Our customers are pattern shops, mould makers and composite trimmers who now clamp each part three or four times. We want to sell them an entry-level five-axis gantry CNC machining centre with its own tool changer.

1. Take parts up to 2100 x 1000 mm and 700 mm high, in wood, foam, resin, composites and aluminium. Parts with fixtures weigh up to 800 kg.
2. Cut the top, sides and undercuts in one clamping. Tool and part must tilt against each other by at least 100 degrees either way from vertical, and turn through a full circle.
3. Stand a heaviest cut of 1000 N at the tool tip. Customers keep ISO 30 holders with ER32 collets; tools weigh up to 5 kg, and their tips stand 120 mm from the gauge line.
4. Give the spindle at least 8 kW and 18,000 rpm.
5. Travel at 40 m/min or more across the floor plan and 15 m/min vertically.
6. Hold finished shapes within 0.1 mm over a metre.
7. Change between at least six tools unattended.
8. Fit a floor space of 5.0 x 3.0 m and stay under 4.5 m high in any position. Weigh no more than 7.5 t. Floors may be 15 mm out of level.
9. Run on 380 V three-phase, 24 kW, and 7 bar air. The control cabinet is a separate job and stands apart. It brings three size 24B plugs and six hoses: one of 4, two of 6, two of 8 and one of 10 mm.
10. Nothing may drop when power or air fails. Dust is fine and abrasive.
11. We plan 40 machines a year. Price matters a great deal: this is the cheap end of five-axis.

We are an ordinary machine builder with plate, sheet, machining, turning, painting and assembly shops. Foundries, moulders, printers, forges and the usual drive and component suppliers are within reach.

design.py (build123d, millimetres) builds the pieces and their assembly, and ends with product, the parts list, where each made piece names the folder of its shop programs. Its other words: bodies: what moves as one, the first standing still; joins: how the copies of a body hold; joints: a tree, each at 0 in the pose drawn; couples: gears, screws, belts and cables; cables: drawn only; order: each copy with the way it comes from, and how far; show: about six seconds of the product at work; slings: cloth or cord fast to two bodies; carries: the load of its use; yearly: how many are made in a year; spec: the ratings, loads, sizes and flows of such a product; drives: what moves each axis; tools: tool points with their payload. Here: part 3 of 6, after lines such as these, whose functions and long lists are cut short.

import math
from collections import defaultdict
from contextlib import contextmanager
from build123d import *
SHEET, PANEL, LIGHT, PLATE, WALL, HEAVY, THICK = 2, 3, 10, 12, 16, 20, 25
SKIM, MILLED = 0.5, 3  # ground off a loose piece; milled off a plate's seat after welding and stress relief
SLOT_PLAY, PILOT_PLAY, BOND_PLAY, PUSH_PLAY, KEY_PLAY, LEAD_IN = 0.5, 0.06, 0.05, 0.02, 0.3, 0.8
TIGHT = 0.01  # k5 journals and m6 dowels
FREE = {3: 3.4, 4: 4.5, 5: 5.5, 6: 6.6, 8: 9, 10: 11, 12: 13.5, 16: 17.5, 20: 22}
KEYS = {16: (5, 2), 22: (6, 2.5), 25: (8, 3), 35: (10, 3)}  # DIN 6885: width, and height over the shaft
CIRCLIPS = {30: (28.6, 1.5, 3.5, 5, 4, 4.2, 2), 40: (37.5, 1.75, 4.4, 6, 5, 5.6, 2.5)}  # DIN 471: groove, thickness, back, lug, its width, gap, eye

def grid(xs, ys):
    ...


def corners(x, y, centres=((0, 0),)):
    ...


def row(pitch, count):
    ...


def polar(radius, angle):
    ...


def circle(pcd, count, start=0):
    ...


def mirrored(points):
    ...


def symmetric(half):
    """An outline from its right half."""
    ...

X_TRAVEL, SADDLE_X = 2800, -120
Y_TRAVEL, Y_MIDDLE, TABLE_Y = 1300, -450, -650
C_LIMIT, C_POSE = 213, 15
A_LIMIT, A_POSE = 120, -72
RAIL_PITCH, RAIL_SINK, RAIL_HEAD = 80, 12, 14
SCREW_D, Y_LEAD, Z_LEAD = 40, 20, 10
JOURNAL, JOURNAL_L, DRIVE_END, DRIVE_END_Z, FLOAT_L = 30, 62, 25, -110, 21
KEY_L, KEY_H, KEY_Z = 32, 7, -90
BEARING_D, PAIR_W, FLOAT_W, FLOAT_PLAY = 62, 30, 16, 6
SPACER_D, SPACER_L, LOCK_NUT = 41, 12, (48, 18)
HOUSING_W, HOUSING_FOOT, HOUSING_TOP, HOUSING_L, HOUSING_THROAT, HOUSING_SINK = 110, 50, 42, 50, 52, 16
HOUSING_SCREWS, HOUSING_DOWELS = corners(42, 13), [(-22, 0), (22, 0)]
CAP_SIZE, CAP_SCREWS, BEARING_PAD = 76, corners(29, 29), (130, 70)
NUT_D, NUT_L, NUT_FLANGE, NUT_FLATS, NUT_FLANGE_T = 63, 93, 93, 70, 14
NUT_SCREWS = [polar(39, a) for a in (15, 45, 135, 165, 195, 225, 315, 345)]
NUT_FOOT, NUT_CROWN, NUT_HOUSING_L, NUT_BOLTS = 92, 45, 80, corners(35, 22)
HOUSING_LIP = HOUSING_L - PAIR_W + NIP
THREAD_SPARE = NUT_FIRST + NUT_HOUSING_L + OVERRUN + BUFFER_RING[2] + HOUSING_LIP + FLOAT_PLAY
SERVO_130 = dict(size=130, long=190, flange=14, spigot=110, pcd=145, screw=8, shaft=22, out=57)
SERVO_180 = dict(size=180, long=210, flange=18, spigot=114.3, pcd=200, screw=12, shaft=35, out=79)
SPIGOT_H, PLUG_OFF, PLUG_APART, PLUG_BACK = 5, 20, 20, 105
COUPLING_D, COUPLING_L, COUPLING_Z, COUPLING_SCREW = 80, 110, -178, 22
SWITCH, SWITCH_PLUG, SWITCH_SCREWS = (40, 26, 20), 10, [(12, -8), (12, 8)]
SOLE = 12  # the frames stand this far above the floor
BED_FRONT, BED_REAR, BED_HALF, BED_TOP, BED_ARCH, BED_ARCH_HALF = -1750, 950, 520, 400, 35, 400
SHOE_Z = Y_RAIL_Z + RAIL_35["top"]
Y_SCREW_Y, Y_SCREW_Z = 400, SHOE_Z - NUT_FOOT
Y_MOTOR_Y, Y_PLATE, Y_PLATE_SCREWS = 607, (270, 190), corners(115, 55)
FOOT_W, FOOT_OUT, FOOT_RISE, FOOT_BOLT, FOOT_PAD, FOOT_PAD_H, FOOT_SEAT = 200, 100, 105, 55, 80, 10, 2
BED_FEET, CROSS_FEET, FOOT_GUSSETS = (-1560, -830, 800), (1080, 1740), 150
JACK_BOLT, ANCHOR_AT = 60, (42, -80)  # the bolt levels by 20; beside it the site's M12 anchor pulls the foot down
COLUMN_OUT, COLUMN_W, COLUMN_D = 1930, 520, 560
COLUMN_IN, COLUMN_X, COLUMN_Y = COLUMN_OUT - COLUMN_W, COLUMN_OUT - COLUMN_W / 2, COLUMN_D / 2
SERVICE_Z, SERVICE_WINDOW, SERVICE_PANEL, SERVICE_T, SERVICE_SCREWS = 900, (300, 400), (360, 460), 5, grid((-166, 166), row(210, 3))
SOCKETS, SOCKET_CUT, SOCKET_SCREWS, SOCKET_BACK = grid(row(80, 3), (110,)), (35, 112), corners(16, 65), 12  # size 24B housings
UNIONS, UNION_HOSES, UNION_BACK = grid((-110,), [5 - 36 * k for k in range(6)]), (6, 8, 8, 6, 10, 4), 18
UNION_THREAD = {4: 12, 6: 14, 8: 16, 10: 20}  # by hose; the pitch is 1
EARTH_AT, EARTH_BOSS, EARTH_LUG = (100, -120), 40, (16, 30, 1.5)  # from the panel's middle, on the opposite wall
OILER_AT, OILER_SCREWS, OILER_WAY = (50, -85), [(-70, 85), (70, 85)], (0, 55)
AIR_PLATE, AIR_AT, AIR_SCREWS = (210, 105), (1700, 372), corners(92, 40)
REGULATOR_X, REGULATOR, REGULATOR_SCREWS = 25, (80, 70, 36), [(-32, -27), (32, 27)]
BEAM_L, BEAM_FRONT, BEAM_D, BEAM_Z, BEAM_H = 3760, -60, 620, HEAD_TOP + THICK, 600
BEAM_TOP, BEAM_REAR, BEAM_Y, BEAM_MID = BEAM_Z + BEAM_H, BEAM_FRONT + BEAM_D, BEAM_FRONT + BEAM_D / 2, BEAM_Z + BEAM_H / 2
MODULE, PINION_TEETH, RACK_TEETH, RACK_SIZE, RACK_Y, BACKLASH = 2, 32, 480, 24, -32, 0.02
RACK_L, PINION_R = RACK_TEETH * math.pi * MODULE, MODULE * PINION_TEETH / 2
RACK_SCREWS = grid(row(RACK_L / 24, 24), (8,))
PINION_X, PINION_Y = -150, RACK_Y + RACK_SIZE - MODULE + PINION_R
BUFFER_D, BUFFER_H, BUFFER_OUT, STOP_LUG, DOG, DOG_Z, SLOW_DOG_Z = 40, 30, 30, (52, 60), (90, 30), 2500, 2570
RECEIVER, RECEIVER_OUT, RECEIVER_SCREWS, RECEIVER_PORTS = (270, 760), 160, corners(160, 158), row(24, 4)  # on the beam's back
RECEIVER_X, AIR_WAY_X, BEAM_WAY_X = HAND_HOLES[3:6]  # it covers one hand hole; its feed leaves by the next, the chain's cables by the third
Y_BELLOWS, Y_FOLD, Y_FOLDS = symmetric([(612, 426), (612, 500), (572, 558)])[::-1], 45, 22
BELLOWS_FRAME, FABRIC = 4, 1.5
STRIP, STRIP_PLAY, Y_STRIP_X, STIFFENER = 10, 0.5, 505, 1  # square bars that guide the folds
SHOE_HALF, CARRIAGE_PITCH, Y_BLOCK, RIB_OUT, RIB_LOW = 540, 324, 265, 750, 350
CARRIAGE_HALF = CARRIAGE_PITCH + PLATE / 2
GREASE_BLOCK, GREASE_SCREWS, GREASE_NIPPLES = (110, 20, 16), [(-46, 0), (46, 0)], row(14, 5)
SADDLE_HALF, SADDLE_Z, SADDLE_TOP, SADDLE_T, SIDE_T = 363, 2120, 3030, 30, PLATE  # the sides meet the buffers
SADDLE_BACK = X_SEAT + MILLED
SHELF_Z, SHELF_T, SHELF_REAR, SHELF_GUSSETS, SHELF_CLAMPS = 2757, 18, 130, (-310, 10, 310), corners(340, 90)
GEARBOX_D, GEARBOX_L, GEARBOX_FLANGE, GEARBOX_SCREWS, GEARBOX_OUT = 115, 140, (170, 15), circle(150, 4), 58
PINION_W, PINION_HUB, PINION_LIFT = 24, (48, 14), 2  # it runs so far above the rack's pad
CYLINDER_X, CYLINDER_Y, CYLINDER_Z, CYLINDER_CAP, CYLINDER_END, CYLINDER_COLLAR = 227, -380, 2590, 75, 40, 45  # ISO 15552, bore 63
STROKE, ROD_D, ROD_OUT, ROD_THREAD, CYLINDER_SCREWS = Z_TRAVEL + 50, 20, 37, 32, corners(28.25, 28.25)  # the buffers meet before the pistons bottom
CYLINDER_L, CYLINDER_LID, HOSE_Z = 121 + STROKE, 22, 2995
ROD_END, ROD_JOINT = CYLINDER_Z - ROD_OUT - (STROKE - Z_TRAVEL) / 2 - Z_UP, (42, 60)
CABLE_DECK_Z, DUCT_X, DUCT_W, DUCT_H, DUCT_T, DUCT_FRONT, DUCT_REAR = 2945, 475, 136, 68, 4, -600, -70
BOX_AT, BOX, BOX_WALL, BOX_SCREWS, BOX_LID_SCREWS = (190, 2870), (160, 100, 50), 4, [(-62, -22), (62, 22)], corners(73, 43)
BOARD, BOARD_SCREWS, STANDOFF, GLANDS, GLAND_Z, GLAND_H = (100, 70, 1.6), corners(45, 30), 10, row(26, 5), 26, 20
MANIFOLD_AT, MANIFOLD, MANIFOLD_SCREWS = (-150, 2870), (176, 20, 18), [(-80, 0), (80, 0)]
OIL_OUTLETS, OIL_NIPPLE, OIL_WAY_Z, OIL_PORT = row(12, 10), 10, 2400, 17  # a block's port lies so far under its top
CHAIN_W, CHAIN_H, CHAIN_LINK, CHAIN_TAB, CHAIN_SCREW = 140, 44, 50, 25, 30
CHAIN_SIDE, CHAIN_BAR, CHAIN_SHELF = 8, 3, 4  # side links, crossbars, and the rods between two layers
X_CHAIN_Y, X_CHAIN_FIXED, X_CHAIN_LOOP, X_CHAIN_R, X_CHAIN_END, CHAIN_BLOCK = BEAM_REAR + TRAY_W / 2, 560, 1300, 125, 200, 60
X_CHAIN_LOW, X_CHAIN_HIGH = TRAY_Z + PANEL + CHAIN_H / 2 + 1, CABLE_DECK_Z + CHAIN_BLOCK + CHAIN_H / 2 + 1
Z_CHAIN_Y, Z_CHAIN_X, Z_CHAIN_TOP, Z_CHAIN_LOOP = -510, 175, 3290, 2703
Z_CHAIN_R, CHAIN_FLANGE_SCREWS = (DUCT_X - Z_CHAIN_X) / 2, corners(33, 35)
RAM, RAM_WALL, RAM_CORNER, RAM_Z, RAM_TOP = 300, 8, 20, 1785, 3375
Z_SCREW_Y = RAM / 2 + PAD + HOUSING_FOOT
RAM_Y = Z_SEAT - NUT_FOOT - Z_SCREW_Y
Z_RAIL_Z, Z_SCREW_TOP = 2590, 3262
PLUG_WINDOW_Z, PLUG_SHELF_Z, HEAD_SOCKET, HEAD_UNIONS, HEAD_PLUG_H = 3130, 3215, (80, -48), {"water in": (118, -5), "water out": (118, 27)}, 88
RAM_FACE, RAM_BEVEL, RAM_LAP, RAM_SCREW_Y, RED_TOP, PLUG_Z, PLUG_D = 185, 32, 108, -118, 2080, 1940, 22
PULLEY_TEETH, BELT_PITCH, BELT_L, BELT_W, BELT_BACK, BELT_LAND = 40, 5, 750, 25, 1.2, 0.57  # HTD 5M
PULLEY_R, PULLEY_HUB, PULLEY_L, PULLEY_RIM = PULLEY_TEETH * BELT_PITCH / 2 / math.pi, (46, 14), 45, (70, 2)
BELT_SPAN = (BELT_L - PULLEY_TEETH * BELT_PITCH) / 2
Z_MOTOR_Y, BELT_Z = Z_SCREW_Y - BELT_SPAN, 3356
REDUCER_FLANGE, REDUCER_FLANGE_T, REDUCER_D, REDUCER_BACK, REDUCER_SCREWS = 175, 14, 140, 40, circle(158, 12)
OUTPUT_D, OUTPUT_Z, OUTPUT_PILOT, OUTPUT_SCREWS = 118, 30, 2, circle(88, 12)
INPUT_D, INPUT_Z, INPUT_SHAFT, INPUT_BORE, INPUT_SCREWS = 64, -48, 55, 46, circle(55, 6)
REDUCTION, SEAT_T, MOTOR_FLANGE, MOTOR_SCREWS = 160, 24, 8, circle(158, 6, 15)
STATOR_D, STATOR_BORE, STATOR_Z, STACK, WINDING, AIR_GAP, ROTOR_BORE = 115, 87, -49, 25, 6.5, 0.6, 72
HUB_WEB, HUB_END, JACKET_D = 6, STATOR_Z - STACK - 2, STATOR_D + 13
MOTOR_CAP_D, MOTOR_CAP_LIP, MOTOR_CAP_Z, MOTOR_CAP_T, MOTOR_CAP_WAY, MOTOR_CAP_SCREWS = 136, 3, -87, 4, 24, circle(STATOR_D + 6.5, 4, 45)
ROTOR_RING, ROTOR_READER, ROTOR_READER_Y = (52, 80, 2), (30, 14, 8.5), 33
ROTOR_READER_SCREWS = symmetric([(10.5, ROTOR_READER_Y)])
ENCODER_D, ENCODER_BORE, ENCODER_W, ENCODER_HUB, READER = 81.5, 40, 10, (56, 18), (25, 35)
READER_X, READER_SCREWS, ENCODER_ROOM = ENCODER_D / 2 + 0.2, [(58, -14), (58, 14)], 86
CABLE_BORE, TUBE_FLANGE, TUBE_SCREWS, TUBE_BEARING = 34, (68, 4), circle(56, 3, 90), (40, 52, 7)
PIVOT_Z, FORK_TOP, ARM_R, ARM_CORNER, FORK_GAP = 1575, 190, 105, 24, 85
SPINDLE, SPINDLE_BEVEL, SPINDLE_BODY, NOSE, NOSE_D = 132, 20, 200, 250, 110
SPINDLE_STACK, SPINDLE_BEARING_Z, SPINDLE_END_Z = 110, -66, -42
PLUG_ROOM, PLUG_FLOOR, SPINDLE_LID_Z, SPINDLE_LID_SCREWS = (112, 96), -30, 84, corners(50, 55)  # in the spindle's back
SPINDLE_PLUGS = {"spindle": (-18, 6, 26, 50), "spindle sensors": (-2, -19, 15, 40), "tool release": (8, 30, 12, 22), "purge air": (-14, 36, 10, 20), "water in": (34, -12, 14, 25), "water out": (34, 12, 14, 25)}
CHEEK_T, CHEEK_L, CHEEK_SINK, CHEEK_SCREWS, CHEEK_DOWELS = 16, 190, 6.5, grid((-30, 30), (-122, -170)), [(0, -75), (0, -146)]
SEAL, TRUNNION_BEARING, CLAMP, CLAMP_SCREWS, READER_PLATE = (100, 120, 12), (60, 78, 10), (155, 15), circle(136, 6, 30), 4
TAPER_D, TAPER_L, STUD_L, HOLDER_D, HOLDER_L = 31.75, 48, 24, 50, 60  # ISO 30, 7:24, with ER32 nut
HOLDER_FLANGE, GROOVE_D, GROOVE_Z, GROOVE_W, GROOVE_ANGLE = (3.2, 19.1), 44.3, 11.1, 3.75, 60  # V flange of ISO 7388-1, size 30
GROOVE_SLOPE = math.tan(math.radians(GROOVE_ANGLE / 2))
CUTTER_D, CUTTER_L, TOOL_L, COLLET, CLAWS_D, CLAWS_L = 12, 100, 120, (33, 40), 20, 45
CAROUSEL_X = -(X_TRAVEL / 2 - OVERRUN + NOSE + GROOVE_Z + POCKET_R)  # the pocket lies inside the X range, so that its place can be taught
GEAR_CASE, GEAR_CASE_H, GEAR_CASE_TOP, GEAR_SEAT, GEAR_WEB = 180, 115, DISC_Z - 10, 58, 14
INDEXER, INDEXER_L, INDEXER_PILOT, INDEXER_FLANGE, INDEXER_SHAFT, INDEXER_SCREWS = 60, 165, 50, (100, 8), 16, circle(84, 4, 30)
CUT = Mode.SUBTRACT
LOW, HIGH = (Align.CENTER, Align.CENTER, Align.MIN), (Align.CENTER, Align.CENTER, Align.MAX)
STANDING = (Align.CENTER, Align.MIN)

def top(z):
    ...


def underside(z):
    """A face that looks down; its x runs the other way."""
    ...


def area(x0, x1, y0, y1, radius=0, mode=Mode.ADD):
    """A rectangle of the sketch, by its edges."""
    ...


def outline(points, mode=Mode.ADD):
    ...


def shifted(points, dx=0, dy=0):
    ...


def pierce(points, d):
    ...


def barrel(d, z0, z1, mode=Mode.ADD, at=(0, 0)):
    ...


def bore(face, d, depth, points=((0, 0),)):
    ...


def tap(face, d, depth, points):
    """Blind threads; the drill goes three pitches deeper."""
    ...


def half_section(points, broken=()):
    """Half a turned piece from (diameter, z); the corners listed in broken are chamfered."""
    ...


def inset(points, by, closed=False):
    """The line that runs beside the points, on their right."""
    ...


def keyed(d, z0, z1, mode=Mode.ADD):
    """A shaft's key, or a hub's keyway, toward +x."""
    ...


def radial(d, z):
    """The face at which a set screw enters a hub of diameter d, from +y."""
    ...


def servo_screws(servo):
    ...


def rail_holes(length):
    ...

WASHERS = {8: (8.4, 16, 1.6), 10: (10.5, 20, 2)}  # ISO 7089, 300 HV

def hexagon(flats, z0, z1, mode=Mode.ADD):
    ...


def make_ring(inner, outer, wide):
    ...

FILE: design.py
def make_circlip(d):
    groove, thick, back, lug, wide, gap, eye = CIRCLIPS[d]
    inner, across, hanging = groove / 2, (gap + wide) / 2, (Align.CENTER, Align.MAX)
    with BuildPart() as clip:
        with BuildSketch() as flat:
            with Locations((0, 0.2 * back)):
                Circle(inner + 0.8 * back)
            with Locations(*symmetric([(across, -0.6 * inner)])):
                Rectangle(wide, inner + lug, align=hanging)
            Circle(inner + lug, mode=Mode.INTERSECT)
            Circle(inner, mode=CUT)
            Rectangle(gap, inner + 2 * lug, align=hanging, mode=CUT)
            fillet(flat.vertices(), 0.15 * back)
            pierce(symmetric([(across, -math.sqrt((inner + lug - eye) ** 2 - across**2))]), eye)
        extrude(amount=thick)
    return clip.part


def make_key():
    with BuildPart() as key:
        with BuildSketch():
            SlotOverall(KEY_L, KEYS[DRIVE_END][0], rotation=90)
        extrude(amount=KEY_H)
    return key.part


# ======== Bought guides and drives

def rail_section(size, play=0):
    wide, waist, high = size["wide"] / 2 + play, size["waist"] / 2 + play, size["high"]
    with BuildSketch(Plane.YZ) as section:
        outline(symmetric([(wide, 0), (wide, 0.45 * high), (waist, 0.58 * high), (waist, 0.68 * high), (wide, 0.8 * high), (wide, high + play)]))
    return section.sketch


def make_rail(size, length):
    with BuildPart() as rail:
        extrude(rail_section(size), length / 2, both=True)
        with Locations(*[(x, y, size["high"]) for x, y in rail_holes(length)]):
            CounterBoreHole(FREE[8] / 2, RAIL_HEAD / 2, RAIL_SINK, size["high"])
    return rail.part


def make_runner_block(size):
    with BuildPart() as block:
        with Locations((0, 0, size["gap"])):
            Box(size["steel"], size["block"], size["top"] - size["gap"], align=LOW)
            Box(size["long"], size["block"] - 2, size["top"] - size["gap"] - 2, align=LOW)  # end caps with wipers
        extrude(rail_section(size, 0.1), size["long"], both=True, mode=CUT)
        bore(top(size["top"]), 8, size["deep"], corners(size["holes"], size["holes"]))
    return block.part


def key_seat():
    return Plane((DRIVE_END / 2 + KEYS[DRIVE_END][1] - KEY_H, 0, KEY_Z), (0, 1, 0), (1, 0, 0))


def make_ball_screw(travel):  # without its ball track
    end = travel + THREAD_SPARE
    groove = end + FLOAT_W
    steps = [(DRIVE_END, DRIVE_END_Z, -JOURNAL_L), (JOURNAL, -JOURNAL_L, -PAIR_W), (JOURNAL + TIGHT, -PAIR_W, 0), (SCREW_D, 0, end)]
    steps += [(JOURNAL + TIGHT, end, groove), (28.6, groove, groove + 1.6), (JOURNAL, groove + 1.6, end + FLOAT_L)]  # DIN 471 groove
    with BuildPart() as screw:
        revolve(half_section([(0, DRIVE_END_Z), *[(d, z) for d, *ends in steps for z in ends], (0, end + FLOAT_L)], [1, 3, 14]), Axis.Z)
        add(key_seat() * make_key(), mode=CUT)
    return screw.part


def make_ball_nut():
    with BuildPart() as nut:
        with BuildSketch():
            Circle(NUT_FLANGE / 2)
            Rectangle(NUT_FLANGE, NUT_FLATS, mode=Mode.INTERSECT)
            pierce(NUT_SCREWS, FREE[8])
        extrude(amount=NUT_FLANGE_T)
        barrel(NUT_D - PILOT_PLAY, NUT_FLANGE_T - NUT_L, 0)
        Hole(SCREW_D / 2 + 0.05)
    return nut.part


def make_lock_nut():
    with BuildPart() as nut:
        add(make_ring(JOURNAL, *LOCK_NUT))
        with PolarLocations(LOCK_NUT[0] / 2, 4):
            Box(4, 5, LOCK_NUT[1], align=LOW, mode=CUT)
    return nut.part


def make_coupling():
    motor, middle = SERVO_180["shaft"], COUPLING_L / 2
    with BuildPart() as coupling:
        barrel(COUPLING_D, 0, middle - 8)
        barrel(COUPLING_D - 8, middle - 8, middle + 8)  # disc pack
        barrel(COUPLING_D, middle + 8, COUPLING_L)
        for d, z0, z1, screw in ((motor, 0, middle, COUPLING_SCREW), (DRIVE_END, middle, COUPLING_L, COUPLING_L - COUPLING_SCREW)):
            barrel(d, z0, z1, CUT)
            keyed(d, z0, z1, CUT)
            bore(radial(COUPLING_D, screw), 8, COUPLING_D / 2)
    return coupling.part


def servo_plugs(servo):
    """Where the power and the encoder cable enter their plugs, which look toward the flange."""
    return [(servo["size"] / 2 + PLUG_OFF, y, PLUG_BACK - servo["long"]) for y in (-PLUG_APART, PLUG_APART)]


def make_servo_case(servo):  # windings, encoder and brake are not drawn apart
    size, long = servo["size"], servo["long"]
    with BuildPart() as case:
        with BuildSketch():
            RectangleRounded(size, size, 10)
            pierce(servo_screws(servo), FREE[servo["screw"]])
        extrude(amount=-servo["flange"])
        with BuildSketch():
            Rectangle(size, size)
            Rectangle(size - 6, size - 6, rotation=45, mode=Mode.INTERSECT)
        extrude(amount=35 - long)
        barrel(0.7 * size, -long, 0)  # encoder cap
        barrel(servo["spigot"] - PILOT_PLAY, 0, SPIGOT_H)
        for x, y, z in servo_plugs(servo):  # angled M23 sockets with their keyed plugs
            barrel(26, z - 55, z, at=(x, y))
            with Locations((x - PLUG_OFF / 2, y, z - 42)):
                Box(PLUG_OFF + 2, 22, 22)
        barrel(servo["shaft"] + 0.2, 20 - long, SPIGOT_H, CUT)
        barrel(size / 2 + 1, 49 - long, -24, CUT)
    return case.part


def make_servo_shaft(servo):
    with BuildPart() as shaft:
        barrel(servo["shaft"], 21 - servo["long"], servo["out"])
        barrel(servo["size"] / 2, 49.5 - servo["long"], -24.5)  # rotor
        keyed(servo["shaft"], servo["out"] - 42, servo["out"] - 4)
    return shaft.part


def make_gearbox_case():
    size, spigot = SERVO_130["size"], SERVO_130["spigot"]
    with BuildPart() as case:
        barrel(GEARBOX_FLANGE[0], -GEARBOX_FLANGE[1], 0)
        bore(top(0), FREE[8], GEARBOX_FLANGE[1], GEARBOX_SCREWS)
        barrel(GEARBOX_D, -GEARBOX_L, 0)
        barrel(spigot - PILOT_PLAY, 0, SPIGOT_H)
        with BuildSketch(top(-GEARBOX_L)):
            RectangleRounded(size, size, 10)
            pierce(servo_screws(SERVO_130), 8)
        extrude(amount=20)
        bore(underside(-GEARBOX_L), spigot, SPIGOT_H + 1)
        barrel(34, -GEARBOX_L, -60, CUT)
        barrel(44.2, 9.8 - GEARBOX_L, -60, CUT)
        barrel(90.4, -60.2, -19.8, CUT)
        Hole(DRIVE_END / 2 + 0.1)
    return case.part


def make_gearbox_output():
    with BuildPart() as carrier:
        barrel(90, -60, -20)
        barrel(DRIVE_END, -20, GEARBOX_OUT)
        keyed(DRIVE_END, GEARBOX_OUT - 35, GEARBOX_OUT - 3)
    return carrier.part


def make_gearbox_input():
    with BuildPart() as sun:
        barrel(44, 10 - GEARBOX_L, -60.2)
        barrel(SERVO_130["shaft"], -GEARBOX_L, SERVO_130["out"] + 1 - GEARBOX_L, CUT)
        keyed(SERVO_130["shaft"], -GEARBOX_L, SERVO_130["out"] - GEARBOX_L, CUT)
    return sun.part


def make_rack():
    pitch, lean, line = math.pi * MODULE, math.tan(math.radians(20)), RACK_SIZE - MODULE
    tooth = symmetric([(pitch / 4 + 1.25 * MODULE * lean, line - 1.25 * MODULE), (pitch / 4 - MODULE * lean, RACK_SIZE)])
    teeth = [p for x in reversed(row(pitch, RACK_TEETH)) for p in shifted(tooth, x)]
    with BuildPart() as rack:
        with BuildSketch():
            outline([(-RACK_L / 2, tooth[0][1]), (-RACK_L / 2, 0), (RACK_L / 2, 0), (RACK_L / 2, tooth[0][1]), *teeth])
        extrude(amount=RACK_SIZE)
        with Locations(*[(x, y, RACK_SIZE) for x, y in RACK_SCREWS]):
            CounterBoreHole(FREE[6] / 2, 5.5, 7, RACK_SIZE)
    return rack.part


def make_pinion():
    base, pressure = PINION_R * math.cos(math.radians(20)), math.radians(20)

    def flank(r):
        roll = math.acos(min(base / r, 1))
        return polar(r, math.degrees((math.pi * MODULE / 2 - BACKLASH) / 2 / PINION_R + math.tan(pressure) - pressure - math.tan(roll) + roll))

    root = PINION_R - 1.25 * MODULE
    with BuildSketch() as tooth:
        with BuildLine():
            foot, start, middle, tip = (flank(r) for r in (root - 1, base, PINION_R, PINION_R + MODULE))
            Polyline((foot[0], 0), foot, start)
            ThreePointArc(start, middle, tip)
            Line(tip, (tip[0], 0))
            mirror(about=Plane.XZ)
        make_face()
    with BuildPart() as pinion:
        with BuildSketch(top(PINION_HUB[1])):
            Circle(root)
            with PolarLocations(0, PINION_TEETH):
                add(tooth.sketch)
        extrude(amount=PINION_W)
        barrel(PINION_HUB[0], 0, PINION_HUB[1])
        Hole(DRIVE_END / 2)
        keyed(DRIVE_END, 0, PINION_HUB[1] + PINION_W, CUT)
        bore(radial(PINION_HUB[0], PINION_HUB[1] / 2), 6, PINION_HUB[0] / 2)
    return pinion.part


def make_pulley(d):
    hub, rim = PULLEY_HUB, PULLEY_RIM
    with BuildPart() as pulley:
        with BuildSketch(top(hub[1])):
            Circle(PULLEY_R - BELT_LAND)
            with PolarLocations(PULLEY_R - BELT_LAND - 0.6, PULLEY_TEETH):
                Circle(1.55, mode=CUT)
        extrude(amount=PULLEY_L - hub[1])
        barrel(hub[0], 0, hub[1])
        barrel(rim[0], hub[1], hub[1] + rim[1])
        barrel(rim[0], PULLEY_L - rim[1], PULLEY_L)
        Hole(d / 2)
        keyed(d, 0, PULLEY_L, CUT)
        bore(radial(hub[0], hub[1] / 2), 6, hub[0] / 2)
    return pulley.part


def make_belt():
    with BuildPart() as belt:
        with BuildSketch():
            SlotCenterToCenter(BELT_SPAN, 2 * (PULLEY_R + BELT_BACK), rotation=90)
            SlotCenterToCenter(BELT_SPAN, 2 * (PULLEY_R - BELT_LAND), rotation=90, mode=CUT)  # without its teeth
        extrude(amount=BELT_W / 2, both=True)
    return belt.part


def make_cylinder_head():
    with BuildPart() as head:
        with BuildSketch():
            RectangleRounded(CYLINDER_CAP, CYLINDER_CAP, 8)
        extrude(amount=CYLINDER_END)
        barrel(CYLINDER_COLLAR, -27, 0)
        Hole(ROD_D / 2 + 0.1)
        for face in (underside(0), top(CYLINDER_END)):
            bore(face, 8, 16, CYLINDER_SCREWS)
        bore(radial(CYLINDER_CAP, CYLINDER_END / 2), 16.66, 10)  # G3/8 port
    return head.part


def make_cylinder_barrel():
    return make_ring(63, CYLINDER_CAP - 5, CYLINDER_L - CYLINDER_END - CYLINDER_LID)


def make_cylinder_cap():
    with BuildPart() as cap:
        with BuildSketch():
            RectangleRounded(CYLINDER_CAP, CYLINDER_CAP, 8)
        extrude(amount=CYLINDER_LID)
        Hole(4)  # breather
        bore(top(CYLINDER_LID), 8, 16, CYLINDER_SCREWS)
    return cap.part


def make_tie_rod():
    with BuildPart() as rod:
        barrel(8, CYLINDER_END - 14, CYLINDER_L - CYLINDER_LID + 14)
    return rod.part


def make_cylinder_rod():
    piston = ROD_OUT + CYLINDER_END + STROKE
    with BuildPart() as rod:
        barrel(16, -ROD_THREAD, 0)
        barrel(ROD_D, 0, piston)
        barrel(62.8, piston, piston + 40)
    return rod.part


def make_floating_joint():  # its ball and slide are not drawn apart
    with BuildPart() as joint:
        barrel(16, -ROD_THREAD, 0)
        hexagon(30, 0, 10)
        barrel(ROD_JOINT[0], 10, ROD_JOINT[1] - 14)
        hexagon(27, ROD_JOINT[1] - 14, ROD_JOINT[1])
        bore(top(ROD_JOINT[1]), 16, ROD_THREAD + 3)
    return joint.part


def make_air_receiver():
    d, long = RECEIVER
    with BuildPart() as tank:
        with Locations((0, 0, RECEIVER_OUT)):
            Cylinder(d / 2, long, rotation=(0, 90, 0))
        fillet(tank.edges().filter_by(GeomType.CIRCLE), 80)
        with Locations(*symmetric([(RECEIVER_SCREWS[0][0], 0)])):
            Box(50, d + 80, 5, align=LOW)
            Box(6, 160, RECEIVER_OUT - 100, align=LOW)
        bore(top(5), FREE[10], 5, RECEIVER_SCREWS)
        with Locations(*[Plane.YZ.offset(-long / 2).location * Pos(y, RECEIVER_OUT) for y in RECEIVER_PORTS]):
            Cylinder(9, GLAND_H, align=HIGH)  # from below: inlet with check valve, pressure switch, two outlets
    return tank.part


def make_gland(thread, flats, way, stud):
    with BuildPart() as gland:
        barrel(thread, -stud, 0)
        hexagon(flats, 0, 6)
        barrel(flats - 1, 6, GLAND_H)
        Hole(way / 2)
    return gland.part


def make_union(hose):
    return make_gland(UNION_THREAD[hose], UNION_THREAD[hose] + 4, hose, UNION_BACK)


def make_grommet(hole, wall):
    with BuildPart() as grommet:
        barrel(hole + 0.5, -wall, 0)  # squeezed in its hole
        barrel(hole + 6, 0, 2)
        Hole(hole / 2 - 2.5)
    return grommet.part


def make_earth_lug():
    wide, long, thick = EARTH_LUG
    with BuildPart() as lug:
        with BuildSketch():
            Circle(wide / 2)
            Rectangle(wide / 2, long, align=STANDING)
            pierce([(0, 0)], WASHERS[8][0])
        extrude(amount=thick)
        with Locations(radial(2 * long, 4).location):
            Cylinder(3.5, 12, align=HIGH)  # crimped on the wire
    return lug.part


def make_buffer():
    with BuildPart() as buffer:
        barrel(BUFFER_D, 2, BUFFER_H)
        fillet(buffer.edges().sort_by(Axis.Z)[-1], 4)
    return buffer.part


def make_buffer_stud():
    with BuildPart() as stud:
        barrel(BUFFER_D, 0, 2)
        barrel(8, -23, 0)
    return stud.part


def make_limit_switch():
    with BuildPart() as switch:
        Box(*SWITCH, align=LOW)
        fillet(switch.edges().filter_by(Axis.Z), 2)
        bore(top(SWITCH[2]), FREE[4], SWITCH[2], SWITCH_SCREWS)
        with Locations(radial(SWITCH[1], SWITCH[2] / 2).location):
            Cone(4, 2.2, SWITCH_PLUG, align=LOW)  # keyed M8 plug
    return switch.part

# ======== Bought covers and chains

def make_bellows(edge, depth, folds, length):
    def pleat(k):
        sunk = 0 if k % 2 else depth - FABRIC
        return Face(Wire.make_polygon([(*p, length * k / folds / 2) for p in inset(edge, sunk) + inset(edge, sunk + FABRIC)[::-1]]))

    with BuildPart() as bellows:
        loft([pleat(k) for k in range(2 * folds + 1)], ruled=True)
    return bellows.part


def make_way_cover(length):
    """Every other fold has a stiffener whose feet ride on the bed's guide strips."""
    sole, roof, near, far = Y_BELLOWS[0][1], Y_BELLOWS[2][1] - Y_FOLD, *(Y_STRIP_X + side * (STRIP / 2 + STRIP_PLAY) for side in (-1, 1))
    rest = BED_TOP + HEAVY + STRIP + STRIP_PLAY
    foot = [(far, sole), (far, rest), (near, rest), (near, sole), (near - 15, sole), (near - 15, roof)]
    with BuildPart() as cover:
        add(make_bellows(Y_BELLOWS, Y_FOLD, Y_FOLDS, length))
        with BuildSketch(*[top(length * (k + 0.5) / Y_FOLDS - STIFFENER / 2) for k in range(1, Y_FOLDS - 1, 2)]):
            outline(inset(Y_BELLOWS, FABRIC / 3) + symmetric(foot))
        extrude(amount=STIFFENER, dir=(0, 0, 1))
    return cover.part


def make_bellows_frame(edge, depth, screws):
    with BuildPart() as frame:
        with BuildSketch():
            outline(edge + inset(edge, depth)[::-1])
            pierce(screws, 4)
        extrude(amount=BELLOWS_FRAME)
    return frame.part


def chain_links(path, shelved=False):
    """Side bands and crossbars of a cable chain along a path in the XY plane."""
    count = round(path.length / CHAIN_LINK)
    pins = [tuple(path @ (k / count))[:2] for k in range(count + 1)]
    rims = [[Vector(*p) for p in inset(pins, side * CHAIN_H / 2)] for side in (-1, 1)]
    with BuildSketch() as band:
        outline([tuple(p)[:2] for p in rims[0] + rims[1][::-1]])
        pierce([p for rim in rims for p in rim[1:-1]], 8)
    with BuildSketch() as bars:
        for side, rim in zip((1, -1), rims):
            for a, b in zip(rim, rim[1:]):
                ends = [tuple(p)[:2] for p in (a + (b - a).normalized() * 7, b - (b - a).normalized() * 7)]
                outline(inset(ends, side * 0.5) + inset(ends, side * (0.5 + CHAIN_BAR))[::-1])
        if shelved:
            with Locations(*pins[1:-1]):
                Circle(CHAIN_SHELF / 2)
    extrude(bars.sketch, CHAIN_W / 2 - CHAIN_SIDE / 2, both=True)
    for z in (-CHAIN_W / 2, CHAIN_W / 2 - CHAIN_SIDE):
        extrude(top(z) * band.sketch, CHAIN_SIDE)
    for z in (2 - CHAIN_W / 2, CHAIN_W / 2):
        bore(top(z), 10, 2, pins[1:-1])  # the pivots


def chain_tab(face, thick):
    """The bracket by which an end link is screwed down; face lies on its seat, with x away from the chain."""
    with BuildSketch(face) as tab:
        area(-5, CHAIN_TAB, (CHAIN_SIDE - CHAIN_W) / 2, (CHAIN_W - CHAIN_SIDE) / 2)
        pierce(grid((CHAIN_TAB / 2,), (-CHAIN_SCREW, CHAIN_SCREW)), FREE[6])
    extrude(tab.sketch, thick)


def make_x_chain():
    fixed, end, rise = X_CHAIN_FIXED - X_CHAIN_LOOP, SADDLE_X + X_CHAIN_END - X_CHAIN_LOOP, X_CHAIN_HIGH - X_CHAIN_LOW
    with BuildLine() as path:
        Line((fixed, 0), (0, 0))
        ThreePointArc((0, 0), (X_CHAIN_R, X_CHAIN_R), (0, 2 * X_CHAIN_R))
        Polyline((0, 2 * X_CHAIN_R), (end + 2 * CHAIN_LINK, rise), (end, rise))
    with BuildPart() as chain:
        chain_links(path.wire(), shelved=True)
        for x, y in ((fixed, 0), (end, rise)):
            chain_tab(Plane((x, y - CHAIN_H / 2 - 1, 0), (-1, 0, 0), (0, 1, 0)), PANEL)
    return chain.part


def make_z_chain():
    ram_end, duct_end = Z_CHAIN_TOP - Z_CHAIN_LOOP, CABLE_DECK_Z - Z_CHAIN_LOOP
    with BuildLine() as path:
        Line((-Z_CHAIN_R, ram_end), (-Z_CHAIN_R, 0))
        ThreePointArc((-Z_CHAIN_R, 0), (0, -Z_CHAIN_R), (Z_CHAIN_R, 0))
        Line((Z_CHAIN_R, 0), (Z_CHAIN_R, duct_end - 1))
    with BuildPart() as chain:
        chain_links(path.wire())
        chain_tab(Plane((RAM / 2 - Z_CHAIN_X - Z_CHAIN_R, ram_end, 0), (0, 1, 0), (1, 0, 0)), 2 * PANEL)
        with BuildSketch(Plane((Z_CHAIN_R, duct_end, 0), (1, 0, 0), (0, -1, 0))):
            Rectangle(84, CHAIN_W + 12)
            Rectangle(CHAIN_H - 2, CHAIN_W - 2 * CHAIN_SIDE, mode=CUT)
            pierce(CHAIN_FLANGE_SCREWS, FREE[4])
        extrude(amount=DUCT_T)
    return chain.part


# ======== Bought parts of the head and the carousel

def make_reducer_housing():
    with BuildPart() as case:
        barrel(REDUCER_D - PILOT_PLAY, -REDUCER_BACK, OUTPUT_Z - OUTPUT_PILOT - 1)
        chamfer(case.edges().filter_by(GeomType.CIRCLE), LEAD_IN)
        barrel(REDUCER_FLANGE, 0, REDUCER_FLANGE_T)
        bore(top(REDUCER_FLANGE_T), FREE[6], REDUCER_FLANGE_T, REDUCER_SCREWS)
        barrel(OUTPUT_D + 0.4, 2, OUTPUT_Z, CUT)  # the output turns here on crossed rollers, behind a lip seal
        Hole(INPUT_SHAFT / 2 + 0.2)
    return case.part


def make_reducer_output():
    with BuildPart() as disc:
        barrel(OUTPUT_D - PILOT_PLAY, 2.3, OUTPUT_Z)
        chamfer(disc.edges().filter_by(GeomType.CIRCLE), 0.5)
        bore(top(OUTPUT_Z), 6, 10, OUTPUT_SCREWS)
        Hole(INPUT_SHAFT / 2 + 0.45)
    return disc.part


def make_wave_generator():
    with BuildPart() as shaft:
        barrel(INPUT_SHAFT, INPUT_Z, OUTPUT_Z - 1)
        barrel(INPUT_D - PILOT_PLAY, INPUT_Z, -REDUCER_BACK - 0.4)
        bore(underside(INPUT_Z), 4, 7, INPUT_SCREWS)
        Hole(INPUT_BORE / 2)
    return shaft.part


def make_stator():
    with BuildPart() as stack:
        add(make_ring(STATOR_BORE, STATOR_D, STACK))
        with PolarLocations(STATOR_BORE / 2, 24):
            Box(2.4, 1.2, STACK, align=LOW, mode=CUT)
    return stack.part


def make_end_winding():
    with BuildPart() as winding:
        add(make_ring(STATOR_BORE + 2.6, STATOR_D - 5.6, WINDING))
        chamfer(winding.edges().group_by(Axis.Z)[-1], 2)
    return winding.part


def make_rotor():
    outer = STATOR_BORE - 2 * AIR_GAP
    with BuildPart() as rotor:
        add(make_ring(ROTOR_BORE, outer, STACK + 4))
        with PolarLocations(outer / 2, 28):
            Box(6, 0.5, STACK + 4, align=LOW, mode=CUT)  # between the magnets
    return rotor.part


def make_encoder_ring():
    with BuildPart() as ring:
        barrel(ENCODER_D, 0, ENCODER_W)
        barrel(ENCODER_HUB[0], 0, ENCODER_HUB[1])
        Hole(ENCODER_BORE / 2)
        bore(radial(ENCODER_HUB[0], ENCODER_W + 4), 4, ENCODER_HUB[0] / 2)
    return ring.part


def make_encoder_reader():
    with BuildPart() as reader:
        with BuildSketch():
            area(READER_X, READER_X + READER[0], -READER[1] / 2, READER[1] / 2, 1.5)
            pierce(READER_SCREWS, FREE[3])
        extrude(amount=ENCODER_W)
        bore(top(ENCODER_W), 5.8, 1.5, READER_SCREWS)
    return reader.part


def make_rotor_ring():
    with BuildPart() as ring:
        add(make_ring(*ROTOR_RING))
        add(make_ring(ROTOR_RING[0], INPUT_D - BOND_PLAY, ROTOR_RING[2] + 5))
    return ring.part


def make_rotor_reader():
    with BuildPart() as reader:
        with Locations((0, ROTOR_READER_Y)):
            Box(*ROTOR_READER, align=LOW)
        bore(top(ROTOR_READER[2]), FREE[3], ROTOR_READER[2], ROTOR_READER_SCREWS)
        bore(top(ROTOR_READER[2]), 6, ROTOR_READER[2] - 4, ROTOR_READER_SCREWS)
    return reader.part


def make_axis_clamp():
    with BuildPart() as clamp:
        add(make_ring(TRUNNION_BEARING[0] + 0.2, *CLAMP))
        barrel(TRUNNION_BEARING[1] - 6, 0, 1, CUT)  # its face holds the bearing's outer ring only
        bore(top(CLAMP[1]), FREE[6], CLAMP[1], CLAMP_SCREWS)
        with Locations(radial(CLAMP[0] - 2, CLAMP[1] / 2).location):
            Cylinder(5.5, 12, align=LOW)  # release air
    return clamp.part


def make_shaft_seal():
    d, outside, wide = SEAL
    with BuildPart() as seal:
        revolve(half_section([(d + 2, 0), (outside, 0), (outside, wide), (outside - 4, wide), (outside - 4, 2), (d + 6, 2), (d + 4, 8), (d, 8), (d, 6)]), Axis.Z)
    return seal.part


def make_spindle_housing():
    wall = Plane.YZ.offset(-PLUG_ROOM[0] / 2)
    with BuildPart() as housing:
        with BuildSketch(top(-SPINDLE_BODY)) as section:
            Rectangle(SPINDLE, SPINDLE)
            chamfer(section.vertices(), SPINDLE_BEVEL)
        extrude(amount=SPINDLE_BODY)
        with BuildPart() as back:  # round about the A axis, so that it fills the fork
            Cylinder(ARM_R, SPINDLE, rotation=(0, 90, 0))
            chamfer(back.edges().filter_by(GeomType.CIRCLE), 4)
            split(bisect_by=top(SPINDLE_LID_Z), keep=Keep.BOTTOM)
        barrel(100, -SPINDLE_BODY, SPINDLE_BEARING_Z, CUT)  # the stator, inside its water jacket
        barrel(30.2, SPINDLE_BEARING_Z, SPINDLE_END_Z + 2, CUT)  # rear bearing and release piston
        with BuildSketch(top(PLUG_FLOOR)):
            RectangleRounded(*PLUG_ROOM, 5)
            area(-PLUG_ROOM[0] / 2, -22, 19, 22, mode=CUT)  # parts the water from the plugs
        extrude(amount=2 * ARM_R, mode=CUT)
        for y, z, d, long in SPINDLE_PLUGS.values():
            with Locations(wall.location * Pos(y, z)):
                Cylinder(d / 2, long, align=LOW)
        tap(top(SPINDLE_LID_Z), 4, 10, SPINDLE_LID_SCREWS)
        for side in (-1, 1):
            face = Plane((side * SPINDLE / 2, 0, 0), (0, side, 0), (side, 0, 0))
            bore(face, 8, 14, CHEEK_SCREWS)
            bore(face, 8, 10, CHEEK_DOWELS)
        bore(face, CABLE_BORE + 2, 12)  # the lines come in from the trunnion
    return housing.part


def make_spindle_lid():
    with BuildPart() as lid:
        with BuildSketch():
            RectangleRounded(SPINDLE - 10, SPINDLE - 10, 6)
            pierce(SPINDLE_LID_SCREWS, FREE[4])
        extrude(amount=PANEL)
    return lid.part


def make_spindle_stator():
    return make_ring(61, 100, SPINDLE_STACK)


def make_spindle_nose():
    flange, face = -SPINDLE_BODY - 15, 8 - NOSE
    with BuildPart() as nose:
        revolve(half_section([(54.2, -SPINDLE_BODY), (SPINDLE, -SPINDLE_BODY), (SPINDLE, flange), (NOSE_D, flange), (NOSE_D, face + 14), (NOSE_D - 10, face + 12), (NOSE_D - 10, face), (54.2, face)], [2, 6]), Axis.Z)
        bore(underside(flange), 7, 4, circle(121, 8, 22.5))
        bore(underside(face), 8, 4, circle(80, 6))
    return nose.part


def taper():
    """The 7:24 cone and its pull stud, from the gauge line."""
    small, end = TAPER_D - TAPER_L * 7 / 24, TAPER_L + STUD_L
    return [(TAPER_D, 0), (small, TAPER_L), (9, TAPER_L), (9, end - 8), (13, end - 6), (13, end), (0, end)]


def make_spindle_shaft():
    with BuildPart() as shaft:
        barrel(54, 0, NOSE - SPINDLE_BODY + 0.2)
        barrel(60, NOSE - SPINDLE_BODY + 0.2, NOSE + SPINDLE_BEARING_Z - 0.2)
        barrel(30, NOSE + SPINDLE_BEARING_Z - 0.2, NOSE + SPINDLE_END_Z)
        revolve(half_section([(0, 0), *taper()[:2], (0, TAPER_L)]), Axis.Z, mode=CUT)  # ISO 30 socket
        barrel(CLAWS_D, TAPER_L, TAPER_L + CLAWS_L, CUT)
    return shaft.part


def make_drawbar_claws():
    with BuildPart() as claws:
        barrel(CLAWS_D, TAPER_L, TAPER_L + CLAWS_L)
        revolve(half_section([(0, 0), *taper()]), Axis.Z, mode=CUT)  # they close behind the stud's head
        with Locations((0, 0, TAPER_L)), PolarLocations(0, 2, angular_range=180):
            Box(CLAWS_D, 1.5, CLAWS_L - 6, align=LOW, mode=CUT)
    return claws.part


def collet_cone(mode=Mode.ADD):
    with Locations((0, 0, -HOLDER_L)):
        Cone(12, COLLET[0] / 2, 4, align=LOW, mode=mode)
    with Locations((0, 0, 4 - HOLDER_L)):
        Cone(COLLET[0] / 2, COLLET[0] / 2 - (COLLET[1] - 4) * math.tan(math.radians(8)), COLLET[1] - 4, align=LOW, mode=mode)


def make_collet():
    with BuildPart() as collet:
        collet_cone()
        Hole(CUTTER_D / 2, 2 * HOLDER_L)
        with Locations((0, 0, -HOLDER_L)), PolarLocations(0, 4, angular_range=180):
            Box(COLLET[0] + 1, 0.8, COLLET[1] - 5, align=LOW, mode=CUT)
    return collet.part


def make_tool_holder():
    near, far, flank = GROOVE_W / 2 - GROOVE_Z, -GROOVE_W / 2 - GROOVE_Z, (HOLDER_D - GROOVE_D) / 2 * GROOVE_SLOPE
    back, front = (-z for z in HOLDER_FLANGE)
    steps = [(HOLDER_D, -HOLDER_L, -38), (40, -38, front), (HOLDER_D, front, far - flank), (GROOVE_D, far, near), (HOLDER_D, near + flank, back)]
    with BuildPart() as holder:
        revolve(half_section([(0, -HOLDER_L), *[(d, z) for d, *ends in steps for z in ends], (TAPER_D, back), *taper()], [1]), Axis.Z)
        collet_cone(CUT)
        with Locations((0, 0, -HOLDER_L)):
            with PolarLocations(HOLDER_D / 2, 6):
                Box(6, 6, 12, align=LOW, mode=CUT)  # spanner slots of the collet nut
    return holder.part


def make_cutter():
    with BuildPart() as cutter:
        barrel(CUTTER_D, 0, CUTTER_L)
        fillet(cutter.edges().sort_by(Axis.Z)[0], 4)
        with PolarLocations(CUTTER_D / 2, 2):
            Box(8, CUTTER_D, 45, align=(Align.CENTER, Align.MIN, Align.MIN), mode=CUT)  # two straight flutes
    return cutter.part


def make_indexer_case():
    with BuildPart() as case:
        barrel(INDEXER_FLANGE[0], -INDEXER_FLANGE[1], 0)
        bore(top(0), FREE[6], INDEXER_FLANGE[1], INDEXER_SCREWS)
        barrel(INDEXER_PILOT - PILOT_PLAY, 0, SPIGOT_H)
        barrel(INDEXER + 4, -95, 0)
        barrel(INDEXER_SHAFT + 0.2, -30, SPIGOT_H, CUT)
        barrel(48.2, -30, -11.8, CUT)
    return case.part


def make_indexer_motor():
    with BuildPart() as motor:
        with BuildSketch(top(-95)):
            RectangleRounded(INDEXER, INDEXER, 8)
        extrude(amount=95 - INDEXER_L)
        with Locations(radial(INDEXER - 2, 12 - INDEXER_L).location):
            Cylinder(9, 22, align=LOW)  # keyed plug
    return motor.part


def make_indexer_shaft():
    with BuildPart() as shaft:
        barrel(48, -29.8, -12)  # planet carrier
        barrel(INDEXER_SHAFT, -12, 46)
        keyed(INDEXER_SHAFT, 18, 43)
    return shaft.part


# ======== Bought electrics and fluid parts

def make_junction_box():
    wide, high, deep = BOX
    with BuildPart() as box:
        with BuildSketch():
            RectangleRounded(wide, high, 6)
        extrude(amount=deep)
        with BuildSketch(top(BOX_WALL)):
            Rectangle(wide - 2 * BOX_WALL, high - 2 * BOX_WALL)
            pierce(BOX_LID_SCREWS, 12)
        extrude(amount=deep, mode=CUT)
        bore(top(deep), 4, 12, BOX_LID_SCREWS)
        bore(top(BOX_WALL), FREE[6], BOX_WALL, BOX_SCREWS)
        bore(top(BOX_WALL), 3, BOX_WALL, BOARD_SCREWS)
        bore(Plane.XZ.offset(high / 2), 12, BOX_WALL, grid(GLANDS, (GLAND_Z,)))
        bore(Plane.YZ.offset(wide / 2), 12, BOX_WALL, [(0, GLAND_Z)])
    return box.part


def make_junction_lid():
    with BuildPart() as lid:
        with BuildSketch():
            RectangleRounded(*BOX[:2], 6)
            pierce(BOX_LID_SCREWS, FREE[4])
        extrude(amount=BOX_WALL)
    return lid.part


def make_socket():
    with BuildPart() as socket:
        with BuildSketch():
            RectangleRounded(43, 140, 5)
            pierce(SOCKET_SCREWS, FREE[4])
        extrude(amount=4)
        with BuildSketch():
            RectangleRounded(43, 118, 5)
        extrude(amount=28)
        with BuildSketch():
            RectangleRounded(SOCKET_CUT[0] - 1, SOCKET_CUT[1] - 2, 4)
        extrude(amount=-SOCKET_BACK)
        with BuildSketch(top(28)):
            RectangleRounded(*SOCKET_CUT, 3)
            area(10, 20, -4, 4, mode=CUT)  # key
        extrude(amount=-14, mode=CUT)
        bore(top(14), 4, 10, grid((-7, 5), row(8.5, 12)))  # six inserts of 4 power or 12 signal contacts, all drawn alike
    return socket.part


def make_head_plug():  # without its locking levers
    with BuildPart() as plug:
        with BuildSketch(top(28)):
            RectangleRounded(43, 118, 5)
        extrude(amount=HEAD_PLUG_H - 28)
        with BuildSketch(top(28)):
            RectangleRounded(SOCKET_CUT[0] - 0.4, SOCKET_CUT[1] - 0.4, 3)
            area(9.8, 20, -4.2, 4.2, mode=CUT)  # keyway
        extrude(amount=-13)
    return plug.part


def make_oiler():
    with BuildPart() as oiler:
        with BuildSketch():
            area(-80, 80, 30, 95, 4)
            pierce(OILER_SCREWS, FREE[5])
        extrude(amount=PANEL)
        with BuildSketch():
            area(-60, 60, 20, 80, 6)  # pump and timer
        extrude(amount=115)
        with BuildSketch(top(6)):
            area(-70, 70, -100, 22, 12)  # tank
        extrude(amount=105)
    return oiler.part


def make_oil_manifold():
    with BuildPart() as manifold:
        Box(*MANIFOLD, align=LOW)
        bore(top(MANIFOLD[2]), FREE[6], MANIFOLD[2], MANIFOLD_SCREWS)
        barrel(9, MANIFOLD[2], MANIFOLD[2] + OIL_NIPPLE)  # inlet
        with Locations(*[Plane.XZ.offset(MANIFOLD[1] / 2).location * Pos(x, MANIFOLD[2] / 2) for x in OIL_OUTLETS]):
            Cylinder(4.5, OIL_NIPPLE, align=LOW)
    return manifold.part


def make_grease_block():
    with BuildPart() as block:
        Box(*GREASE_BLOCK, align=LOW)
        bore(top(GREASE_BLOCK[2]), FREE[6], GREASE_BLOCK[2], GREASE_SCREWS)
        with Locations(*[(x, 0, GREASE_BLOCK[2]) for x in GREASE_NIPPLES]):
            Cone(4, 2.5, OIL_NIPPLE, align=LOW)
    return block.part


def make_regulator():
    with BuildPart() as body:
        Box(*REGULATOR, align=LOW)
        fillet(body.edges().filter_by(Axis.Z), 4)
        bore(top(REGULATOR[2]), FREE[5], REGULATOR[2], REGULATOR_SCREWS)
        bore(top(REGULATOR[2]), 12, 20)
        with Locations(*[Plane.YZ.offset(REGULATOR[0] / 2).location * Pos(y, REGULATOR[2] / 2) for y in row(22, 3)]):
            Cylinder(9, 22, align=LOW)  # push-in fittings: one in, two out
    return body.part


def make_regulator_knob():
    with BuildPart() as knob:
        barrel(56, 0, 30)
        fillet(knob.edges().sort_by(Axis.Z)[-1], 5)
        with PolarLocations(30, 10):
            Cylinder(4, 30, align=LOW, mode=CUT)
        barrel(12, -16, 0)  # sets the spring
    return knob.part


def make_hole_plug():
    with BuildPart() as plug:
        barrel(PLUG_D + 4, 0, 2)
        chamfer(plug.edges().sort_by(Axis.Z)[-1], 1)
        barrel(PLUG_D - 0.4, -8, 0)
        with Locations((0, 0, -SHEET)):
            Cone(PLUG_D / 2 - 0.2, PLUG_D / 2 + 0.5, 4, align=HIGH)  # barb
        barrel(PLUG_D - 2.4, -8, 0, CUT)
        with PolarLocations(0, 2, angular_range=180):
            Box(PLUG_D + 2, 3, 8, align=HIGH, mode=CUT)
    return plug.part


# ======== Putting it together: each call places copies, and notes their body, their joins and their step

AT, BODIES, JOINS, ORDER, CABLES = defaultdict(list), defaultdict(list), [], [], []
X, Y, Z = Vector(1, 0, 0), Vector(0, 1, 0), Vector(0, 0, 1)
HERE, OVER, ABOUT, SIDES = Location(), Rot(0, 180, 0), Rot(0, 0, 180), {"left": -1, "right": 1}


class Bench:
    """What is being built: where it stands, the body that it belongs to, and its steps."""
    place, body, steps = HERE, "frame", ORDER


def upright(way):
    """Places a piece with its sketch upright and its thickness along way."""
    return lambda x, y, z: Plane((x, y, z), Z.cross(way), way).location


frontward, backward, leftward, rightward = (upright(way) for way in (-Y, Y, -X, X))


def outward(side, x, y, z):
    return upright(side * X)(side * x, y, z)


def handed(side, x, y, z, thick):
    """A flat plate of the right side serves the left one turned over."""
    return Pos(x, y, z) if side > 0 else Pos(-x, y, z + thick) * OVER


def spot(place, *point):
    return tuple((place * Pos(*point)).position)


def heading(place, way):
    return [round(v, 4) for v in Vector(spot(place, *way)) - place.position]


@contextmanager
def on(place=HERE, body=None):
    before = Bench.place, Bench.body
    Bench.place, Bench.body = Bench.place * place, body or Bench.body
    yield
    Bench.place, Bench.body = before


def step(names, *moves):
    """The moves lead from the copies' place outward."""
    way = {"path": [heading(Bench.place, move) for move in moves]} if moves else {}
    if len(moves) == 1:
        way = {"from": heading(Bench.place, moves[0].normalized()), "travel": moves[0].length}
    Bench.steps.append({"put": list(names), **way})
    return names


@contextmanager
def group(name, *moves):
    """Built aside, then brought to its place."""
    outer, Bench.steps = Bench.steps, []
    yield
    ORDER.append({"group": name, "steps": Bench.steps})
    Bench.steps = outer
    step(["@" + name], *moves)


def lay(name, places=HERE, body=None):
    first = len(AT[name])
    AT[name] += [Bench.place * place for place in (places if isinstance(places, list) else [places])]
    names = [f"{name}-{k + 1}" for k in range(first, len(AT[name]))]
    BODIES[body or Bench.body] += names
    return names


def put(name, places=HERE, *moves, body=None):
    return step(lay(name, places, body), *moves)


def join(kind, these, those):
    JOINS.extend([a, b, kind] for a in these for b in those)
    return these


def weld(name, places, move, to):
    return join("weld", put(name, places, move), to)


def fasten(kind, d, length, face, points, *away):
    """Screws whose heads bear on face; they go in along their axis, with medium thread lock. Cap screws are grade 10.9."""
    move = Vector(heading(face, Z)) * (length + 2)
    return put(f"{kind} M{d}x{length}", [face * Pos(x, y) for x, y in points], move, *away)


def fasten_on_washers(d, length, face, points, *away):
    put(f"Washer M{d}", [face * Pos(x, y) for x, y in points], Vector(heading(face, Z)) * length, *away)
    fasten(CAP, d, length, face * Pos(0, 0, WASHERS[d][2]), points, *away)


def dowel(d, length, face, points, sunk, into, *away):
    """Driven into reamed holes, with retaining compound."""
    pins = put(f"Dowel {d}x{length}", [face * Pos(x, y, -sunk) for x, y in points], Vector(heading(face, Z)) * length, *away)
    join("press", pins, into)


def bearing(name, place, turning, *moves):
    inner, outer = lay(name + " inner", place, turning), lay(name + " outer", place)
    step(inner + outer, *moves)
    return inner, outer


def copies(name, piece):
    return [place * piece for place in AT[name]]


CAP, BUTTON, FLANGED, BOLT, GRUB = "Cap screw", "Button screw", "Flanged screw", "Hex bolt", "Set screw"


# ---- Feet, guides and drives that several axes share

def weld_feet(places, wall):
    for place in places:
        with on(place):
            plate = weld("Foot plate", Pos(0, 0, SOLE), -200 * Y, wall)
            weld("Foot gusset", [leftward(x + WALL / 2, 0, SOLE + THICK) for x in row(FOOT_GUSSETS, 2)], -200 * Y, plate + wall)
    return [Bench.place * place * Pos(0, -FOOT_BOLT) for place in places]


def level(feet):
    pads = []
    for foot in feet:
        with on(foot):
            pads += put("Foot pad", HERE, -200 * Y)
    put("Jam nut", [foot * Pos(0, 0, SOLE + THICK) for foot in feet], 150 * Z)
    bolts = put(f"{BOLT} M20x{JACK_BOLT}", [foot * Pos(0, 0, FOOT_PAD_H - FOOT_SEAT + JACK_BOLT) for foot in feet], 150 * Z)
    for bolt, pad in zip(bolts, pads):
        join("rests", [bolt], [pad])


def fit_guide(rail, size, length, seats, block, stations, body):
    """Each rail is clamped against its pad's shoulder while its screws are drawn; the blocks are pushed on from one end."""
    for place in seats:
        with on(place):
            put(rail, HERE, 200 * Z)
            fasten(CAP, 8, 30, Pos(0, 0, size["high"] - RAIL_SINK), rail_holes(length))
            for x in stations:
                put(block, Pos(x, 0, 0), ((length + size["long"]) / 2 + 4 - x) * X, 200 * Z, body=body)


def screw_housings(travel):
    return [Pos(0, 0, HOUSING_LIP) * OVER, Pos(0, 0, travel + THREAD_SPARE - FLOAT_PLAY - HOUSING_LIP)]


def screw_seats(travel, above=0):
    return [housing * Pos(0, above - HOUSING_FOOT, HOUSING_L / 2) * Rot(-90, 0, 0) for housing in screw_housings(travel)]


@contextmanager
def screw_set(axis, travel, nut_seat, nut_body, pads):
    """A ball screw with nut housing and bearings; the caller adds what is keyed to its end."""
    turning, end, nut = axis.lower() + " screw", travel + THREAD_SPARE, Pos(0, 0, nut_seat) * OVER
    for place, pad in zip(screw_seats(travel), pads):
        dowel(6, 24, place, HOUSING_DOWELS, 14, [pad])
    with group(axis + " screw set", 400 * Y):
        screw = lay(axis + " ball screw", HERE, turning)
        step(screw + lay(axis + " ball nut", nut, nut_body))
        with on(nut, nut_body):
            put("Nut housing", Pos(0, 0, -NUT_HOUSING_L), -(end + 50 - nut_seat) * Z)
            fasten(CAP, 8, 30, Pos(0, 0, NUT_FLANGE_T), NUT_SCREWS)
        for place, ring in zip(screw_housings(travel), ("Flange buffer ring", "Buffer ring")):
            with on(place):
                join("glue", put(ring, OVER, 200 * Z), put("Bearing housing", HERE, 200 * Z))
        for k in (1, 2):
            join("press", bearing("Screw bearing", Pos(0, 0, -k * PAIR_W / 2), turning, -150 * Z)[0], screw)
        put("Bearing spacer", Pos(0, 0, -PAIR_W) * OVER, -150 * Z, body=turning)
        put("Lock nut", Pos(0, 0, -PAIR_W - SPACER_L) * OVER, -150 * Z, body=turning)
        put("Bearing cap", Pos(0, 0, -PAIR_W) * OVER, -150 * Z)
        fasten(CAP, 6, 20, Pos(0, 0, SKIM - LIGHT - PAIR_W) * OVER, CAP_SCREWS)
        join("press", bearing("Floating bearing", Pos(0, 0, end), turning, 60 * Z)[0], screw)
        with on(body=turning):
            put("Circlip 30", Pos(0, 0, end + FLOAT_W), 60 * Z)
            join("press", put("Key", key_seat().location, 60 * X), screw)
            yield
    for place in screw_seats(travel, HOUSING_FOOT + HOUSING_TOP - HOUSING_SINK):
        fasten(CAP, 10, 90, place, HOUSING_SCREWS)


def lay_servo(axis, turning, case=HERE):
    return lay(axis + " servo", case) + lay(axis + " servo shaft", HERE, turning)


def bolt_servo(servo, length, *away):
    fasten(CAP, servo["screw"], length, Pos(0, 0, -servo["flange"]) * OVER, servo_screws(servo), *away)


def fit_switch(name, place):
    with on(place):
        put(name, HERE, 100 * Z)
        fasten(BUTTON, 4, 30, Pos(0, 0, SWITCH[2]), SWITCH_SCREWS)


def fit_grommets(hole, face, points, wall):
    join("press", put(f"Grommet {hole}", [face * Pos(*at) for at in points], Vector(heading(face, Z)) * 40), wall)


def fit_bellows(name, frame, place, length, body, moving_end, *moves):
    with on(place):
        ends = [lay(frame, Pos(0, 0, z), body if k == moving_end else "frame") for k, z in enumerate((0, length + BELLOWS_FRAME))]
        cloth = lay(name, Pos(0, 0, BELLOWS_FRAME), body)
    step(cloth + ends[0] + ends[1], *moves)
    join("glue", cloth, ends[0] + ends[1])  # by the bellows' maker


def fit_rotary_drive(axis, moving, turn, cap):
    """Reducer, rotor, stator and rotor encoder on the seat of the C housing or the drive arm."""
    rotor = axis.lower() + " rotor"
    step(lay("Reducer housing") + lay("Reducer output", Rot(0, 0, turn), moving) + lay("Wave generator", HERE, rotor), 120 * Z)
    fasten(CAP, 6, 25, Pos(0, 0, REDUCER_FLANGE_T), REDUCER_SCREWS)
    with on(body=rotor):
        with group(axis + " rotor", -80 * Z):
            hub = join("glue", put("Rotor hub"), put("Rotor", Pos(0, 0, HUB_END), -60 * Z))
        fasten(CAP, 4, 12, Pos(0, 0, INPUT_Z - HUB_WEB) * OVER, INPUT_SCREWS)
        join("glue", put("Rotor ring", Pos(0, 0, HUB_END - ROTOR_RING[2]), -40 * Z), hub)
    with group(axis + " stator", -100 * Z):
        housing, stator = put("Motor housing"), lay("Stator", Pos(0, 0, STATOR_Z - STACK))
        step(stator + lay("End winding", [Pos(0, 0, STATOR_Z), Pos(0, 0, STATOR_Z - STACK) * OVER]), -60 * Z)
        join("glue", stator, housing)
    fasten(CAP, 6, 20, Pos(0, 0, -SEAT_T - MOTOR_FLANGE) * OVER, mirrored(MOTOR_SCREWS))
    with group(axis + " motor cap", -60 * Z):
        end = put(cap)
        put("Rotor reader", Pos(0, 0, MOTOR_CAP_Z), 40 * Z)
        fasten(CAP, 3, 8, Pos(0, 0, MOTOR_CAP_Z + 4), ROTOR_READER_SCREWS)
    fasten(CAP, 3, 20, Pos(0, 0, MOTOR_CAP_Z) * OVER, MOTOR_CAP_SCREWS)
    return end


def fit_reader():
    put("Encoder reader", HERE, 40 * Z)
    fasten(CAP, 3, 12, Pos(0, 0, ENCODER_W - 1.5), READER_SCREWS)


def fit_encoder_ring(*moves):
    put("Encoder ring", HERE, *moves)
    fasten(GRUB, 4, 8, radial(ENCODER_HUB[0], ENCODER_W + 4).location, [(0, 0)])


# ---- Places that the cables and joints need too

SADDLE, RAM_AXIS = Pos(SADDLE_X, 0, 0), Pos(SADDLE_X, RAM_Y, 0)
Y_SCREW, Y_MOTOR = frontward(0, Y_SCREW_Y, Y_SCREW_Z), frontward(0, Y_MOTOR_Y, Y_SCREW_Z)
GEARBOX = SADDLE * Pos(PINION_X, PINION_Y, SHELF_Z + SHELF_T - MILLED + PLATE) * OVER
X_MOTOR = GEARBOX * Pos(0, 0, -GEARBOX_L) * Rot(0, 0, 90)
Z_SCREW, Z_MOTOR = RAM_AXIS * Pos(0, Z_SCREW_Y, Z_SCREW_TOP) * OVER, RAM_AXIS * Pos(0, Z_MOTOR_Y, RAM_TOP + 2 * LIGHT) * Rot(180, 0, 0)
FORK = RAM_AXIS * Pos(0, 0, PIVOT_Z) * Rot(0, 0, C_POSE)
CARRIER = FORK * Rot(A_POSE, 0, 0)
CAROUSEL, HOME_SWITCH = Pos(CAROUSEL_X, RAM_Y, GEAR_CASE_TOP), Plane((0, GEAR_CASE / 2, -SWITCH[0] / 2), -Z, Y).location
JUNCTION, CONNECTORS = SADDLE * backward(BOX_AT[0], SADDLE_BACK, BOX_AT[1]), backward(-COLUMN_X, COLUMN_D, SERVICE_Z)
AIR_UNIT, EARTH_POINT = frontward(-AIR_AT[0], 0, AIR_AT[1]), CONNECTORS * Pos(*EARTH_AT, PLATE + HEAVY - COLUMN_D)
AIR_STORE, GREASE_POINT = backward(RECEIVER_X, BEAM_REAR, BEAM_MID), leftward(-SHOE_HALF - PLATE, -CARRIAGE_PITCH / 2, SHOE_Z - OIL_PORT)
SADDLE_OUT = SADDLE_HALF + SIDE_T
LEFT_BELLOWS, RIGHT_BELLOWS = (BEAM_L / 2 - SADDLE_OUT - side * SADDLE_X - 2 * BELLOWS_FRAME for side in (-1, 1))
FRONT_BELLOWS, REAR_BELLOWS = (abs(y - TABLE_Y) - WALL - CARRIAGE_HALF - 2 * BELLOWS_FRAME for y in (BED_FRONT, BED_REAR))
